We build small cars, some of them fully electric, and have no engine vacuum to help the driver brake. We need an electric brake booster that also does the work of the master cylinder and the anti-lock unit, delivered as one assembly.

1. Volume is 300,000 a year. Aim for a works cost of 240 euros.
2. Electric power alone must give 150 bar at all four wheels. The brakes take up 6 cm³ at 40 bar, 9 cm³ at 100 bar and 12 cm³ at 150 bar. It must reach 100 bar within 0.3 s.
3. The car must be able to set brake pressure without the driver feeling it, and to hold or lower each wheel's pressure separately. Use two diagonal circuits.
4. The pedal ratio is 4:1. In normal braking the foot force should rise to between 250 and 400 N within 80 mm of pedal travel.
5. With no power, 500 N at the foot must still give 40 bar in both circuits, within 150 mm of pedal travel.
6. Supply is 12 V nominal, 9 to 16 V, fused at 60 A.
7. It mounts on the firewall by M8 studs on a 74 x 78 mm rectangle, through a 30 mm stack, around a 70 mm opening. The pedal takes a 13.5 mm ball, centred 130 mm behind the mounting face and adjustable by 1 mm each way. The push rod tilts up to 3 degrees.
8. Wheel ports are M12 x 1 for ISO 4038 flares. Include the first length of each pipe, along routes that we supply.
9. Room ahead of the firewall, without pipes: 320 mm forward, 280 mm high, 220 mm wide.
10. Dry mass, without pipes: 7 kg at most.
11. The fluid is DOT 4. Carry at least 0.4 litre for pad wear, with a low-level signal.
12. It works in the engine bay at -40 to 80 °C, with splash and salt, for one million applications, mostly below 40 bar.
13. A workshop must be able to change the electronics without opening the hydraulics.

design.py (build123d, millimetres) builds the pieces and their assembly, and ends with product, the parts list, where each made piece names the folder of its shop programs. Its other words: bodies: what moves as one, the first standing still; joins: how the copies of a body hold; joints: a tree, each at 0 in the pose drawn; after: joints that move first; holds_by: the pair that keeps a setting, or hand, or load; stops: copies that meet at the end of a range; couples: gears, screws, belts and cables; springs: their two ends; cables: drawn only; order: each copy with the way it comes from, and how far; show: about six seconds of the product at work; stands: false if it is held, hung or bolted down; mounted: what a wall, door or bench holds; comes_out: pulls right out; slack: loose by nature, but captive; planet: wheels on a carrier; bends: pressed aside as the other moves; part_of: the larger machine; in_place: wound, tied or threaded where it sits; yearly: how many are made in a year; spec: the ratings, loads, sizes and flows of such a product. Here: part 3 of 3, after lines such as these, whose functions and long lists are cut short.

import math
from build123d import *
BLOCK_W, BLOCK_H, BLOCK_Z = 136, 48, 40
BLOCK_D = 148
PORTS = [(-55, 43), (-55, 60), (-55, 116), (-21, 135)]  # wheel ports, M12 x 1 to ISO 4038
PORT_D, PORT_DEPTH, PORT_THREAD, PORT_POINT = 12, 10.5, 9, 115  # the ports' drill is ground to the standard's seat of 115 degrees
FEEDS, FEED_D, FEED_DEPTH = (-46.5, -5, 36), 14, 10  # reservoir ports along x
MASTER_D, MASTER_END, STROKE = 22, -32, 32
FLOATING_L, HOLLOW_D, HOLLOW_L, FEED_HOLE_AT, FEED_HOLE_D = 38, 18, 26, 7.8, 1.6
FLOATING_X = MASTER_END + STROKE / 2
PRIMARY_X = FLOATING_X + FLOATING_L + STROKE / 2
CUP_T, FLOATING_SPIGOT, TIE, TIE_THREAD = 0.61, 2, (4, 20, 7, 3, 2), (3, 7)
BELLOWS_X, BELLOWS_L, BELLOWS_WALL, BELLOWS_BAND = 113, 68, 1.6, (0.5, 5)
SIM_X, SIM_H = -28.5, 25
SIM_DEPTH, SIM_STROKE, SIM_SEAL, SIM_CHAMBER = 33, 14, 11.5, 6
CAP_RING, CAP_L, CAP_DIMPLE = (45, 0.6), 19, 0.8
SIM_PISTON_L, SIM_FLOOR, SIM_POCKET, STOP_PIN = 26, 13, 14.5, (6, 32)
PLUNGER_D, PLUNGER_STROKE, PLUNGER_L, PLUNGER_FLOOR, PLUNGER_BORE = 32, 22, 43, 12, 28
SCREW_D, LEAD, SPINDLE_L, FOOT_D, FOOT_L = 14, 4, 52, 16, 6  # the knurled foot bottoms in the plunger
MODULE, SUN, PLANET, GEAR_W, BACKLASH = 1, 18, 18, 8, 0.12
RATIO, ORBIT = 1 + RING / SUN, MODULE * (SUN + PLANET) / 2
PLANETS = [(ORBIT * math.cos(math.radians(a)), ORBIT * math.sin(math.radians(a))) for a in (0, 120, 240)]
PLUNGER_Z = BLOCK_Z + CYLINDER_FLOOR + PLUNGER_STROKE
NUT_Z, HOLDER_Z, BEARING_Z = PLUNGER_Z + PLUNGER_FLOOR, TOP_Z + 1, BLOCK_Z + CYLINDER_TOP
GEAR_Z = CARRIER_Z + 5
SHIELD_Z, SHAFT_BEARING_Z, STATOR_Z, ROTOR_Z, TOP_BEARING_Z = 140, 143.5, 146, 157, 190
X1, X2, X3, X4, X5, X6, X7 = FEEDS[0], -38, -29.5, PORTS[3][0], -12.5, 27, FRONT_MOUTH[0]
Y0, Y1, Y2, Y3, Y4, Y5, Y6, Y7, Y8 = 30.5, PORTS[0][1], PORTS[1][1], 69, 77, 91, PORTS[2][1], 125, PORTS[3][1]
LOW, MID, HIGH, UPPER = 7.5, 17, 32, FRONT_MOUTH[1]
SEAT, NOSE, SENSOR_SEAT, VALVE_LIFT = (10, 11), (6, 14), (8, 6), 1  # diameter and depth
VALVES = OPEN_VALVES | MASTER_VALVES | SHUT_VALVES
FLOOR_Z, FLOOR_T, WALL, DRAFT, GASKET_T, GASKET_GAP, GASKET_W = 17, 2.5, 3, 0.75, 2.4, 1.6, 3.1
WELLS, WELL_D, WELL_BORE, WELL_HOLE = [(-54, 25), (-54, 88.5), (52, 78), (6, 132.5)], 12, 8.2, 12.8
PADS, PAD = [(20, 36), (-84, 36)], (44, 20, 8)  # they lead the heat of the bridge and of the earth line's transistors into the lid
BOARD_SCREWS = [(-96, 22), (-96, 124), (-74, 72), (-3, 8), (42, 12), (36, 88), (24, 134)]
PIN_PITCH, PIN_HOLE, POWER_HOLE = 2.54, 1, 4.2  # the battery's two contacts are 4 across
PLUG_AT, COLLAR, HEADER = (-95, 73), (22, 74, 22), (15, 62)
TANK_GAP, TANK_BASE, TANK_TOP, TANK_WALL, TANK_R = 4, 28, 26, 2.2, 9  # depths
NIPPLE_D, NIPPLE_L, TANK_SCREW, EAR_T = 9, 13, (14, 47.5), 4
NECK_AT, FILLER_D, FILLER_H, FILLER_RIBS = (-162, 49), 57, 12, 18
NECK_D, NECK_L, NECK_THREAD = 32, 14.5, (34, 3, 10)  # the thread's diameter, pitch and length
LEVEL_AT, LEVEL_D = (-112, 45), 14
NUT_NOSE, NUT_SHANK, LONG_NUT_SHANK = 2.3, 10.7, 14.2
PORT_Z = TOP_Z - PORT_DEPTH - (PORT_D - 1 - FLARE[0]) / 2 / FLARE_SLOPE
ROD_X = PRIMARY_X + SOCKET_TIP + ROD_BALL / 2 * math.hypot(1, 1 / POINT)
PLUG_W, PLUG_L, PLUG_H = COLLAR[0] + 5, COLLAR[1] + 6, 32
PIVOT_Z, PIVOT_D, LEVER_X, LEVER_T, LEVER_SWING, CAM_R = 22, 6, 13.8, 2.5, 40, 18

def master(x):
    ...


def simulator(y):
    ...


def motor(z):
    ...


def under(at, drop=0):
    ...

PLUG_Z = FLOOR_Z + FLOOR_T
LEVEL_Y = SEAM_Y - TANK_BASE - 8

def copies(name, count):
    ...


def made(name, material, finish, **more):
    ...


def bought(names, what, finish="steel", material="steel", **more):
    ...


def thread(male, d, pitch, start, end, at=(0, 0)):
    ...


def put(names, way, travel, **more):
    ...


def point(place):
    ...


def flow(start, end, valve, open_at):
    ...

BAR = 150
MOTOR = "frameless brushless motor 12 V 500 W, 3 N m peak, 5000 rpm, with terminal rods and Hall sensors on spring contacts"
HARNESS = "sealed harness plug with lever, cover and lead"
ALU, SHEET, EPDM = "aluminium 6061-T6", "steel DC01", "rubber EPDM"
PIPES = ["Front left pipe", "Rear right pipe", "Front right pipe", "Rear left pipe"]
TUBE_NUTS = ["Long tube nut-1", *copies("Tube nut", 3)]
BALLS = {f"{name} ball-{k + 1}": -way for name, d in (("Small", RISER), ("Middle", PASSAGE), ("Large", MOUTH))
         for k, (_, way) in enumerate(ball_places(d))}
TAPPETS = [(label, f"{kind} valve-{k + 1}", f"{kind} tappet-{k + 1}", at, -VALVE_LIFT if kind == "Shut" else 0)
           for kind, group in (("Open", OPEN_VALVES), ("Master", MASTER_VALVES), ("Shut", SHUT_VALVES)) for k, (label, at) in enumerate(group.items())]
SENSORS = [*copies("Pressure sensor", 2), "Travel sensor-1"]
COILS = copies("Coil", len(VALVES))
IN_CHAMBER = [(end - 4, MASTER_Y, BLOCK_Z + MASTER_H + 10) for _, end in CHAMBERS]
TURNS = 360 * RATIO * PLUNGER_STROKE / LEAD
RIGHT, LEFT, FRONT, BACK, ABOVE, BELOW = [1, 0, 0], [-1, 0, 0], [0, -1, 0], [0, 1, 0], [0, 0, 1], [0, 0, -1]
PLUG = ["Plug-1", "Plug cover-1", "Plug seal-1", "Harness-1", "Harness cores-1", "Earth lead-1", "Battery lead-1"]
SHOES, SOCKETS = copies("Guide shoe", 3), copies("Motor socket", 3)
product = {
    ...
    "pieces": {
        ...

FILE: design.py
        **made("Reservoir base", "PP", "#f1ebe2 plastic"),
        **made("Reservoir top", "PP", "#f1ebe2 plastic",
               threads=[thread(True, *NECK_THREAD[:2], NECK_THREAD[2] - NECK_L - TANK_TOP, -NECK_L - TANK_TOP, NECK_AT)]),
        **made("Filler cap", "PP", "black plastic", threads=[thread(False, *NECK_THREAD[:2], FILLER_H, GASKET_T)]),
        **made("Grommet", EPDM, "black rubber"),
        # The pipes are double-wall brazed tube with a polyamide jacket
        **{key: piece for name in PIPES for key, piece in made(name, SHEET, "black paint", set=True).items()},
        "Small ball": {"bought": "BALL 3.5"}, "Middle ball": {"bought": "BALL 4"}, "Large ball": {"bought": "BALL 6"},
        "Magnet": {"bought": "MAGNET 10x5"}, "Lock nut": {"bought": "ISO4032 M8", "finish": "zinc steel"},

        # All machine screws and the holder's thread carry a patch of thread locker
        "Plate screw": {"bought": "ISO4762 M6x40"}, "Housing screw": {"bought": "ISO4762 M4x30"},
        "Board screw": {"bought": "TAPPING 2.9x9.5"}, "Dowel": {"bought": "ISO2338 4x8", "finish": "stainless", "material": "stainless steel 304"}, "Stop pin": {"bought": "ISO2338 6x32"},
        "Cylinder ring": {"bought": "ORING 40.5x2", "material": EPDM}, "Motor ring": {"bought": "ORING 102x2", "material": EPDM},
        "Middle ring": {"bought": "ORING 42.5x2", "material": EPDM}, "Upper ring": {"bought": "ORING 46.5x2", "material": EPDM},
        "Post ring": {"bought": "ORING 6x1", "material": EPDM},
        **bought("Reservoir screw", "shoulder screw 6 x 4, M5", "zinc steel", threads=[thread(True, 5, 0.8, -EAR_T, -EAR_T - 9.5)]),
        **bought("Tie screw", "shoulder screw 4 x 20, M3", threads=[thread(True, TIE_THREAD[0], 0.5, -TIE[1], -TIE[1] - TIE_THREAD[1])]),
        **bought("Circlip", "circlip DIN 471 44 x 1.75", "blackened steel", "spring steel", flexible=True),
        **bought("Needle cage", "needle roller cage K5x8x8"),
        **bought("Vent", "weld-on membrane vent 8 mm", "black plastic", "PBT-GF30"),
        **bought("Motor socket", "high-current board socket for a 3 mm pin", "copper", "copper"),
        **bought("Limiter", "compression limiter for M4, 18.5 long", "zinc steel"),
        **bought("Thermal pad", "self-adhesive thermal gap pad 44 x 20 x 8, 3 W/mK", "grey rubber", "silicone"),
        **bought("Cap liner", "vented foam cap liner 33 x 2.4", "white plastic", "foam"),
        "Shaft bearing inner": {"bought": "BEARING 6001"}, "Shaft bearing outer": {"bought": "BEARING 6001"},
        "Top bearing inner": {"bought": "BEARING 6900"}, "Top bearing outer": {"bought": "BEARING 6900"},
        **bought("Nut bearing inner, Nut bearing outer", "four-point ball bearing QJ205, 25 x 52 x 15"),
        # The screw's supplier cuts the foot, and the nut's collar and flats, to order.
        **bought("Spindle", "ball screw 14 x 4 with nut and knurled foot", threads=[thread(True, SCREW_D, LEAD, 0, SPINDLE_L)]),
        **bought("Ball nut", "ball screw 14 x 4 with nut and knurled foot", threads=[thread(False, SCREW_D, LEAD, 0, BEARING_Z - NUT_Z)]),
        **bought("Stator", MOTOR, "copper", grams=950),
        **bought("Rotor", MOTOR, grams=330),
        # The cartridges' springs, filters, bypass balls and the check valve's poppet lie inside them
        **bought("Open valve, Open tappet", "brake valve cartridge 2/2, normally open, bypass from side port to axial port, 250 bar"),
        **bought("Master valve, Master tappet", "brake valve cartridge 2/2, normally open, without bypass, 250 bar"),
        **bought("Shut valve, Shut tappet", "brake valve cartridge 2/2, normally closed, 250 bar"),
        **bought("Check valve", "check valve cartridge 10 mm, 250 bar"),
        **bought("Coil", "valve coil 12 V 8 ohm with yoke", "zinc steel", "copper", grams=20),
        **bought("Pressure sensor", "pressure sensor 250 bar, 3.3 V, with spring contacts", grams=7),
        **bought("Travel sensor", "magnetic travel sensor 3.3 V, with spring contacts", "black plastic", "PBT-GF30"),
        **bought("Lip seal", "EPDM lip seal 22 x 26 x 3", "black rubber", EPDM),
        **bought("Plunger seal", "EPDM lip seal 32 x 36 x 3", "black rubber", EPDM),
        **bought("Breather", "barbed press-in breather plug 6.5", "black plastic", "PA6"),
        **bought("Motor screw", "hexalobular flange screw M5x10", "zinc steel", threads=[thread(True, 5, 0.8, 0, -10)]),
        **bought("Long tube nut", "brake tube nut M12x1, long", "zinc steel", threads=[thread(True, PORT_D, 1, NUT_NOSE, LONG_NUT_SHANK)]),
        **bought("Tube nut", "brake tube nut M12x1", "zinc steel", threads=[thread(True, PORT_D, 1, NUT_NOSE, NUT_SHANK)]),
        **bought("Header", "automotive header, 2 power contacts of 4 mm for 60 A, and 12 signal pins", "black plastic", "PBT-GF30"),
        **bought("Plug", HARNESS, "#666b72 plastic", "PA6-GF30", grams=45),
        **bought("Plug lever", HARNESS, "#9a9ea6 plastic", "PA6-GF30"),
        **bought("Plug cover, Harness", HARNESS, "black plastic", "PA6"),
        **bought("Plug seal", HARNESS, "grey rubber", "silicone"),
        **bought("Harness cores", HARNESS, "copper", "copper"),
        **bought("Earth lead, Battery lead", HARNESS, "#8c2f24 plastic", "copper"),  # the battery lead's 60 A fuse is in the car's fuse box
        **bought("Level switch", "float level switch, reed contact", "black plastic", "PP"),
        **bought("Orange label", "flag label 19 mm", "#f59a30 plastic", "PET", flexible=True),
        **bought("White label", "flag label 42 mm", "#eeeadc plastic", "PET", flexible=True),
    },
    "bodies": {
        "frame": ["Block-1"],
        "primary": ["Primary piston-1", "Magnet-1", "Rod retainer-1", "Spring cup-1"],
        "rod": ["Rod-1", "Lock nut-1", "Ball end-1"],
        "floating": ["Floating piston-1", "Tie screw-1"],
        "simulator": ["Simulator piston-1", "Stop pin-1"],
        "rotor": ["Motor shaft-1", "Rotor-1", "Shaft bearing inner-1", "Top bearing inner-1"],
        "carrier": ["Ball nut-1", "Nut bearing inner-1", "Bearing spacer-1", "Carrier-1", *copies("Planet pin", 3)],
        "plunger": ["Plunger-1", "Spindle-1", *SHOES],
        "plug": PLUG,
        "plug lever": ["Plug lever-1"],
        **{f"planet {k + 1}": [f"Planet-{k + 1}", f"Needle cage-{k + 1}"] for k in range(3)},
        **{f"{label} tappet": [tappet] for label, _, tappet, _, _ in TAPPETS},
    },
    "joins": [
        *[[name, "Block-1", "press"] for name in ("Breather-1", "Cylinder-1", *copies("Dowel", 2))],
        *[["Block-1", name, "stake"] for name in ("Simulator cap-1", "Check valve-1", *SENSORS[:2], *(valve for _, valve, *_ in TAPPETS))],
        *[[name, "Block-1", "press"] for name in BALLS],  # the pressing punch also stakes each mouth over its ball
        *[[name, "Board-1", "solder"] for name in (*COILS, *SOCKETS, "Header-1")],
        *[[name, "Firewall plate-1", "press"] for name in copies("Stud", 4)],
        *[[name, "Carrier-1", "press"] for name in ("Ball nut-1", *copies("Planet pin", 3))],
        ["Rod retainer-1", "Primary piston-1", "press"],
        *[[name, "Motor shaft-1", "press"] for name in ("Shaft bearing inner-1", "Top bearing inner-1")],
        *[[name, "Motor can-1", "glue"] for name in ("Top bearing outer-1", "Stator-1", "End shield-1")],  # retaining compound for 200 C
        ["Rotor-1", "Motor shaft-1", "glue"],  # the same compound
        ["Magnet-1", "Primary piston-1", "glue"], ["Travel sensor-1", "Block-1", "glue"],  # epoxy; the spring cup also traps the magnet
        ["Shaft bearing outer-1", "End shield-1", "press"], ["Nut bearing inner-1", "Ball nut-1", "press"],
        ["Spindle-1", "Plunger-1", "press"], ["Stop pin-1", "Simulator piston-1", "press"], ["Buffer-1", "Simulator cap-1", "press"],
        ["Bellows-1", "Shroud-1", "press"],  # stretched over the flare
        ["Vent-1", "Housing-1", "weld"],  # ultrasonic, PBT to PBT
        ["Gasket-1", "Housing-1", "glue"],
        ["Lid-1", "Housing-1", "glue"], ["Header-1", "Housing-1", "glue"],  # neutral-curing (alkoxy) silicone sealant
        *[[name, "Lid-1", "glue"] for name in copies("Thermal pad", len(PADS))],
        ["Reservoir top-1", "Reservoir base-1", "weld"], ["Level switch-1", "Reservoir base-1", "weld"],  # hot plate, PP to PP
        ["Orange label-1", f"{PIPES[0]}-1", "glue"], ["White label-1", f"{PIPES[1]}-1", "glue"],
    ],
    "joints": [
        # The rod's whole stroke of 32 is the sum of the first two slides, one for each brake circuit.
        {"name": "floating", "type": "slide", "on": "frame", "moves": "floating", "at": point(master(FLOATING_X)), "axis": LEFT, "range": [0, STROKE / 2]},
        {"name": "pedal", "type": "slide", "on": "floating", "moves": "primary", "at": point(master(PRIMARY_X)), "axis": LEFT, "range": [0, STROKE / 2]},
        {"name": "swivel", "type": "ball", "on": "primary", "moves": "rod", "at": point(master(ROD_X)), "axis": RIGHT, "range": [-3, 3], "slack": True},
        {"name": "simulator", "type": "slide", "on": "frame", "moves": "simulator", "at": point(simulator(SIM_DEPTH)), "axis": FRONT,
         "range": [0, SIM_STROKE]},
        {"name": "motor", "type": "hinge", "on": "frame", "moves": "rotor", "at": point(motor(SHAFT_BEARING_Z)), "axis": ABOVE, "range": [0, TURNS]},
        {"name": "nut", "type": "hinge", "on": "frame", "moves": "carrier", "at": point(motor(BEARING_Z)), "axis": ABOVE},
        {"name": "plunger", "type": "slide", "on": "frame", "moves": "plunger", "at": point(motor(PLUNGER_Z)), "axis": BELOW,
         "range": [0, PLUNGER_STROKE], "holds_by": "load"},  # the motor's torque holds it against the pressure
        *[{"name": f"planet {k + 1}", "type": "hinge", "on": "carrier", "moves": f"planet {k + 1}", "at": point(motor(GEAR_Z) * Pos(at)), "axis": ABOVE}
          for k, at in enumerate(PLANETS)],
        {"name": "plug", "type": "slide", "on": "frame", "moves": "plug", "at": [*PLUG_AT, PLUG_Z], "axis": ABOVE, "range": [0, 25],
         "comes_out": True, "after": {"plug lever": LEVER_SWING}, "holds_by": "hand"},
        # The lever's own catch lies inside the plug
        {"name": "plug lever", "type": "hinge", "on": "plug", "moves": "plug lever", "at": [*PLUG_AT, PLUG_Z + PIVOT_Z], "axis": RIGHT,
         "range": [0, LEVER_SWING], "holds_by": ["Plug lever-1", "Plug-1"]},
        # A spring in each cartridge holds its tappet at 0, and the coil pulls it to the other end
        *[{"name": label + " valve", "type": "slide", "on": "frame", "moves": f"{label} tappet", "at": point(under(at)), "axis": ABOVE,
           "range": [low, low + VALVE_LIFT], "holds_by": [tappet, valve]} for label, valve, tappet, at, low in TAPPETS],
    ],
    "stops": [
        {"joint": "floating", "at": 0, "between": ["Primary piston-1", "Firewall plate-1"]},
        {"joint": "pedal", "at": 0, "between": ["Spring cup-1", "Tie screw-1"]},
        {"joint": "pedal", "at": STROKE / 2, "between": ["Primary piston-1", "Floating piston-1"]},
        {"joint": "floating", "at": STROKE / 2, "between": ["Floating piston-1", "Block-1"]},
        {"joint": "simulator", "at": 0, "between": ["Simulator piston-1", "Block-1"]},
        {"joint": "simulator", "at": SIM_STROKE, "between": ["Stop pin-1", "Simulator cap-1"]},
        {"joint": "plug", "at": 0, "between": ["Plug-1", "Housing-1"]},
        {"joint": "plunger", "at": 0, "between": ["Plunger-1", "Ball nut-1"]},
        {"joint": "plunger", "at": PLUNGER_STROKE, "between": ["Plunger-1", "Cylinder-1"]},
    ],
    "couples": [
        # The sun drives the nut's carrier through all three planets, which roll in the ring gear
        {"follows": "nut", "drive": "motor", "ratio": 1 / RATIO, "between": ["Planet-1", "Motor shaft-1"], "planet": True},
        *[{"follows": f"planet {k + 1}", "drive": "motor", "ratio": (1 / RATIO - 1) * SUN / PLANET, "between": [f"Planet-{k + 1}", "Motor shaft-1"],
           "planet": True} for k in range(3)],
        {"follows": "plunger", "drive": "nut", "ratio": LEAD / 360, "between": ["Spindle-1", "Ball nut-1"]},
    ],
    "springs": [
        {"copy": "Master spring-1", "from": ["frame", point(master(MASTER_END))], "to": ["floating", point(master(FLOATING_X + HOLLOW_L))]},
        {"copy": "Caged spring-1", "from": ["floating", point(master(FLOATING_X + FLOATING_L))], "to": ["primary", point(master(PRIMARY_X + HOLLOW_L - CUP_T))]},
        {"copy": "Simulator spring-1", "from": ["simulator", point(simulator(SIM_DEPTH - SIM_FLOOR))], "to": ["frame", point(simulator(-CAP_L - CAP_DIMPLE))]},
        # The bellows only folds with the rod and gives next to no force
        {"copy": "Bellows-1", "from": ["frame", point(master(BELLOWS_X))], "to": ["rod", point(master(BELLOWS_X + BELLOWS_L))]},
    ],
    "bends": [["Buffer-1", "Simulator piston-1"]],
    "cables": [
        # The level switch's two cores join the harness at the plug
        *[{"d": 1.6, "finish": "black rubber", "through": [["frame", [LEVEL_AT[0] + x, LEVEL_Y, LEVEL_AT[1]], FRONT],
                                                          ["plug", [PLUG_AT[0] + x, PLUG_AT[1] + PLUG_L / 2, LEVEL_AT[1]], FRONT]]}
          for x in (-PIN_PITCH, PIN_PITCH)],
    ],
    "order": [
        {"put": ["Block-1"]},
        *[put([name for name in BALLS if BALLS[name] == Vector(way)], way, 45) for way in (LEFT, RIGHT, FRONT, BACK, ABOVE, BELOW)],
        put("Breather-1", FRONT, 10),
        put(["Check valve-1", *SENSORS], BELOW, 20),
        *[put([valve, tappet], BELOW, 20) for _, valve, tappet, _, _ in TAPPETS],
        put("Lip seal-5", FRONT, 20),
        {"group": "simulator", "steps": [{"put": ["Simulator piston-1"]}, put("Stop pin-1", FRONT, 40), put("Simulator spring-1", FRONT, 40)]},
        {"group": "cap", "steps": [{"put": ["Simulator cap-1"]}, put("Buffer-1", BACK, 30)]},
        put("@simulator", FRONT, 40), put("@cap", FRONT, 30),
        {"group": "cage", "steps": [{"put": ["Floating piston-1"]}, *[put(name, RIGHT, 50) for name in ("Caged spring-1", "Spring cup-1", "Tie screw-1")]]},
        *[put(name, RIGHT, 110) for name in (*copies("Lip seal", 4), "Master spring-1", "@cage")],
        {"group": "input", "steps": [{"put": ["Primary piston-1"]}, put("Magnet-1", LEFT, 30), put("Rod-1", RIGHT, 30), put("Rod retainer-1", RIGHT, 130)]},
        put("@input", RIGHT, 50),
        put("Spacer-1", RIGHT, 140), put(copies("Sleeve", 3), RIGHT, 30),
        {"group": "plate", "steps": [{"put": ["Firewall plate-1"]}, put(copies("Stud", 4), LEFT, 60)]},
        put("@plate", RIGHT, 120), put("Shroud-1", RIGHT, 110), put(copies("Plate screw", 3), RIGHT, 75),
        put("Bellows-1", RIGHT, 95), put("Lock nut-1", RIGHT, 20), put("Ball end-1", RIGHT, 15),
        {"group": "planets", "steps": [{"put": ["Carrier-1"]}, *[put(copies(name, 3), ABOVE, 18) for name in ("Planet", "Needle cage", "Planet pin")]]},
        # The carrier is pressed on while the plunger stands on the press table, so that no force passes through the bearing
        {"group": "screw", "steps": [
            {"put": ["Plunger-1"]}, *[put(name, list(Vector(1, 0).rotate(Axis.Z, 120 * k)), 8) for k, name in enumerate(SHOES)],
            put(["Spindle-1", "Ball nut-1"], ABOVE, 50), put(["Nut bearing inner-1", "Nut bearing outer-1"], ABOVE, 30),
            put("Bearing spacer-1", ABOVE, 15), put("Holder-1", ABOVE, 45), put("@planets", ABOVE, 20), put("Ring gear-1", ABOVE, 14)]},
        {"group": "generator", "steps": [
            {"put": ["Cylinder-1"]}, *[put(name, BELOW, 60) for name in ("Upper ring-1", "Middle ring-1", "Cylinder ring-1")],
            *[put(name, ABOVE, 50) for name in copies("Plunger seal", 2)], put("@screw", ABOVE, 55)]},
        put("@generator", ABOVE, 65), put("Circlip-1", BELOW, 25),
        put(["Motor ring-1", *copies("Dowel", 2)], ABOVE, 70),
        # The stator is bonded into the can before the rotor is led into it
        {"group": "rotor", "steps": [
            {"put": ["Motor shaft-1"]}, put(["Shaft bearing inner-1", "Shaft bearing outer-1"], ABOVE, 60), put("End shield-1", ABOVE, 70),
            put(["Rotor-1", "Stator-1"], ABOVE, 145), put(["Top bearing inner-1", "Top bearing outer-1"], ABOVE, 10), put("Motor can-1", ABOVE, 115)]},
        put("@rotor", ABOVE, 140), put(copies("Motor screw", 4), ABOVE, 15),
        put(copies("Lead tube", 3), BELOW, 145),
        {"group": "board", "steps": [{"put": ["Board-1"]}, put(SOCKETS, ABOVE, 10)]},
        {"group": "lid", "steps": [{"put": ["Lid-1"]}, put(copies("Thermal pad", len(PADS)), ABOVE, 10)]},
        {"group": "control unit", "steps": [
            {"put": ["Housing-1"]}, put(["Header-1", "Vent-1"], ABOVE, 40), put(copies("Limiter", 5), ABOVE, 25), put(COILS, ABOVE, 40),
            put("@board", BELOW, 25), put(copies("Board screw", len(BOARD_SCREWS)), BELOW, 16), put("@lid", BELOW, 12),
            put(["Gasket-1", *copies("Post ring", len(WELLS))], ABOVE, 8)]},
        put("@control unit", BELOW, 45), put(copies("Housing screw", 5), BELOW, 55),
        put(copies("Grommet", 3), BACK, 12),
        {"group": "reservoir", "steps": [{"put": ["Reservoir base-1"]}, put("Reservoir top-1", BACK, 10), put("Level switch-1", FRONT, 45),
                                         put("Cap liner-1", BACK, 5), put("Filler cap-1", BACK, 18)]},
        put("@reservoir", BACK, 20), put("Reservoir screw-1", BACK, 45), put("Reservoir screw-2", LEFT, 20),
        put([*PLUG, "Plug lever-1"], ABOVE, 25),  # with the lever open, which is then swung shut
        *[step for k in (1, 0, 2, 3) for step in (
            {"group": PIPES[k], "steps": [{"put": [f"{PIPES[k]}-1"]}, put(TUBE_NUTS[k], BELOW, 30)]},
            {"put": [f"@{PIPES[k]}"], "path": [[0, 0, 230]] if k else [[0, 0, 25], [0, -14, 0], [0, 0, 205]]})],
        {"put": ["Orange label-1"], "in_place": "wound"}, {"put": ["White label-1"], "in_place": "wound"},
    ],
    "show": [
        {"move": {"master A valve": VALVE_LIFT, "master B valve": VALVE_LIFT, "simulator valve": -VALVE_LIFT,
                  "plunger A valve": -VALVE_LIFT, "plunger B valve": -VALVE_LIFT}, "seconds": 0.3},
        {"move": {"floating": 3.5}, "seconds": 0.2},  # the feed holes shut
        {"move": {"pedal": SIM_STROKE, "simulator": SIM_STROKE, "motor": TURNS}, "seconds": 1.6},
        {"move": {"floating": 0, "pedal": 0, "simulator": 0, "motor": 0}, "seconds": 1.4},
        {"move": {f"{label} valve": 0 for label in VALVES}, "seconds": 0.3},
        {"move": {"pedal": STROKE / 2, "floating": STROKE / 2}, "seconds": 1.3},  # braking without power
        {"move": {"pedal": 0, "floating": 0}, "seconds": 1},
    ],

    "spec": {
        "volts": 12, "watts": 660,
        "work": [{"drive": "motor", "by": "motor", "out": "plunger", "travel": PLUNGER_STROKE, "newtons": 12000, "rated": 3000}],
        "loads": [{"in": "Block-1", "bar": BAR}, {"in": "Cylinder-1", "bar": BAR}, {"joint": "pedal", "newtons": 2000}],
        "mates": [["Stud-1", "M8"], ["Block-1", "M12x1"]],
        "flows": [
            *[flow(IN_CHAMBER[k // 2], (*PORTS[k], PORT_Z - 2), f"inlet {k + 1}", 0) for k in range(4)],
            *[flow(motor(BLOCK_Z + LOW).position, (*PORTS[k], PORT_Z - 2), f"plunger {side}", -VALVE_LIFT) for k, side in ((1, "A"), (3, "B"))],
            flow((*PORTS[3], PORT_Z - 2), (X1, BLOCK_D - FEED_DEPTH - 2, BLOCK_Z + HIGH), "outlet 4", -VALVE_LIFT),
            flow(IN_CHAMBER[1], (SIM_X, Y0, BLOCK_Z + MID - 3), "simulator", -VALVE_LIFT)],
    },
}
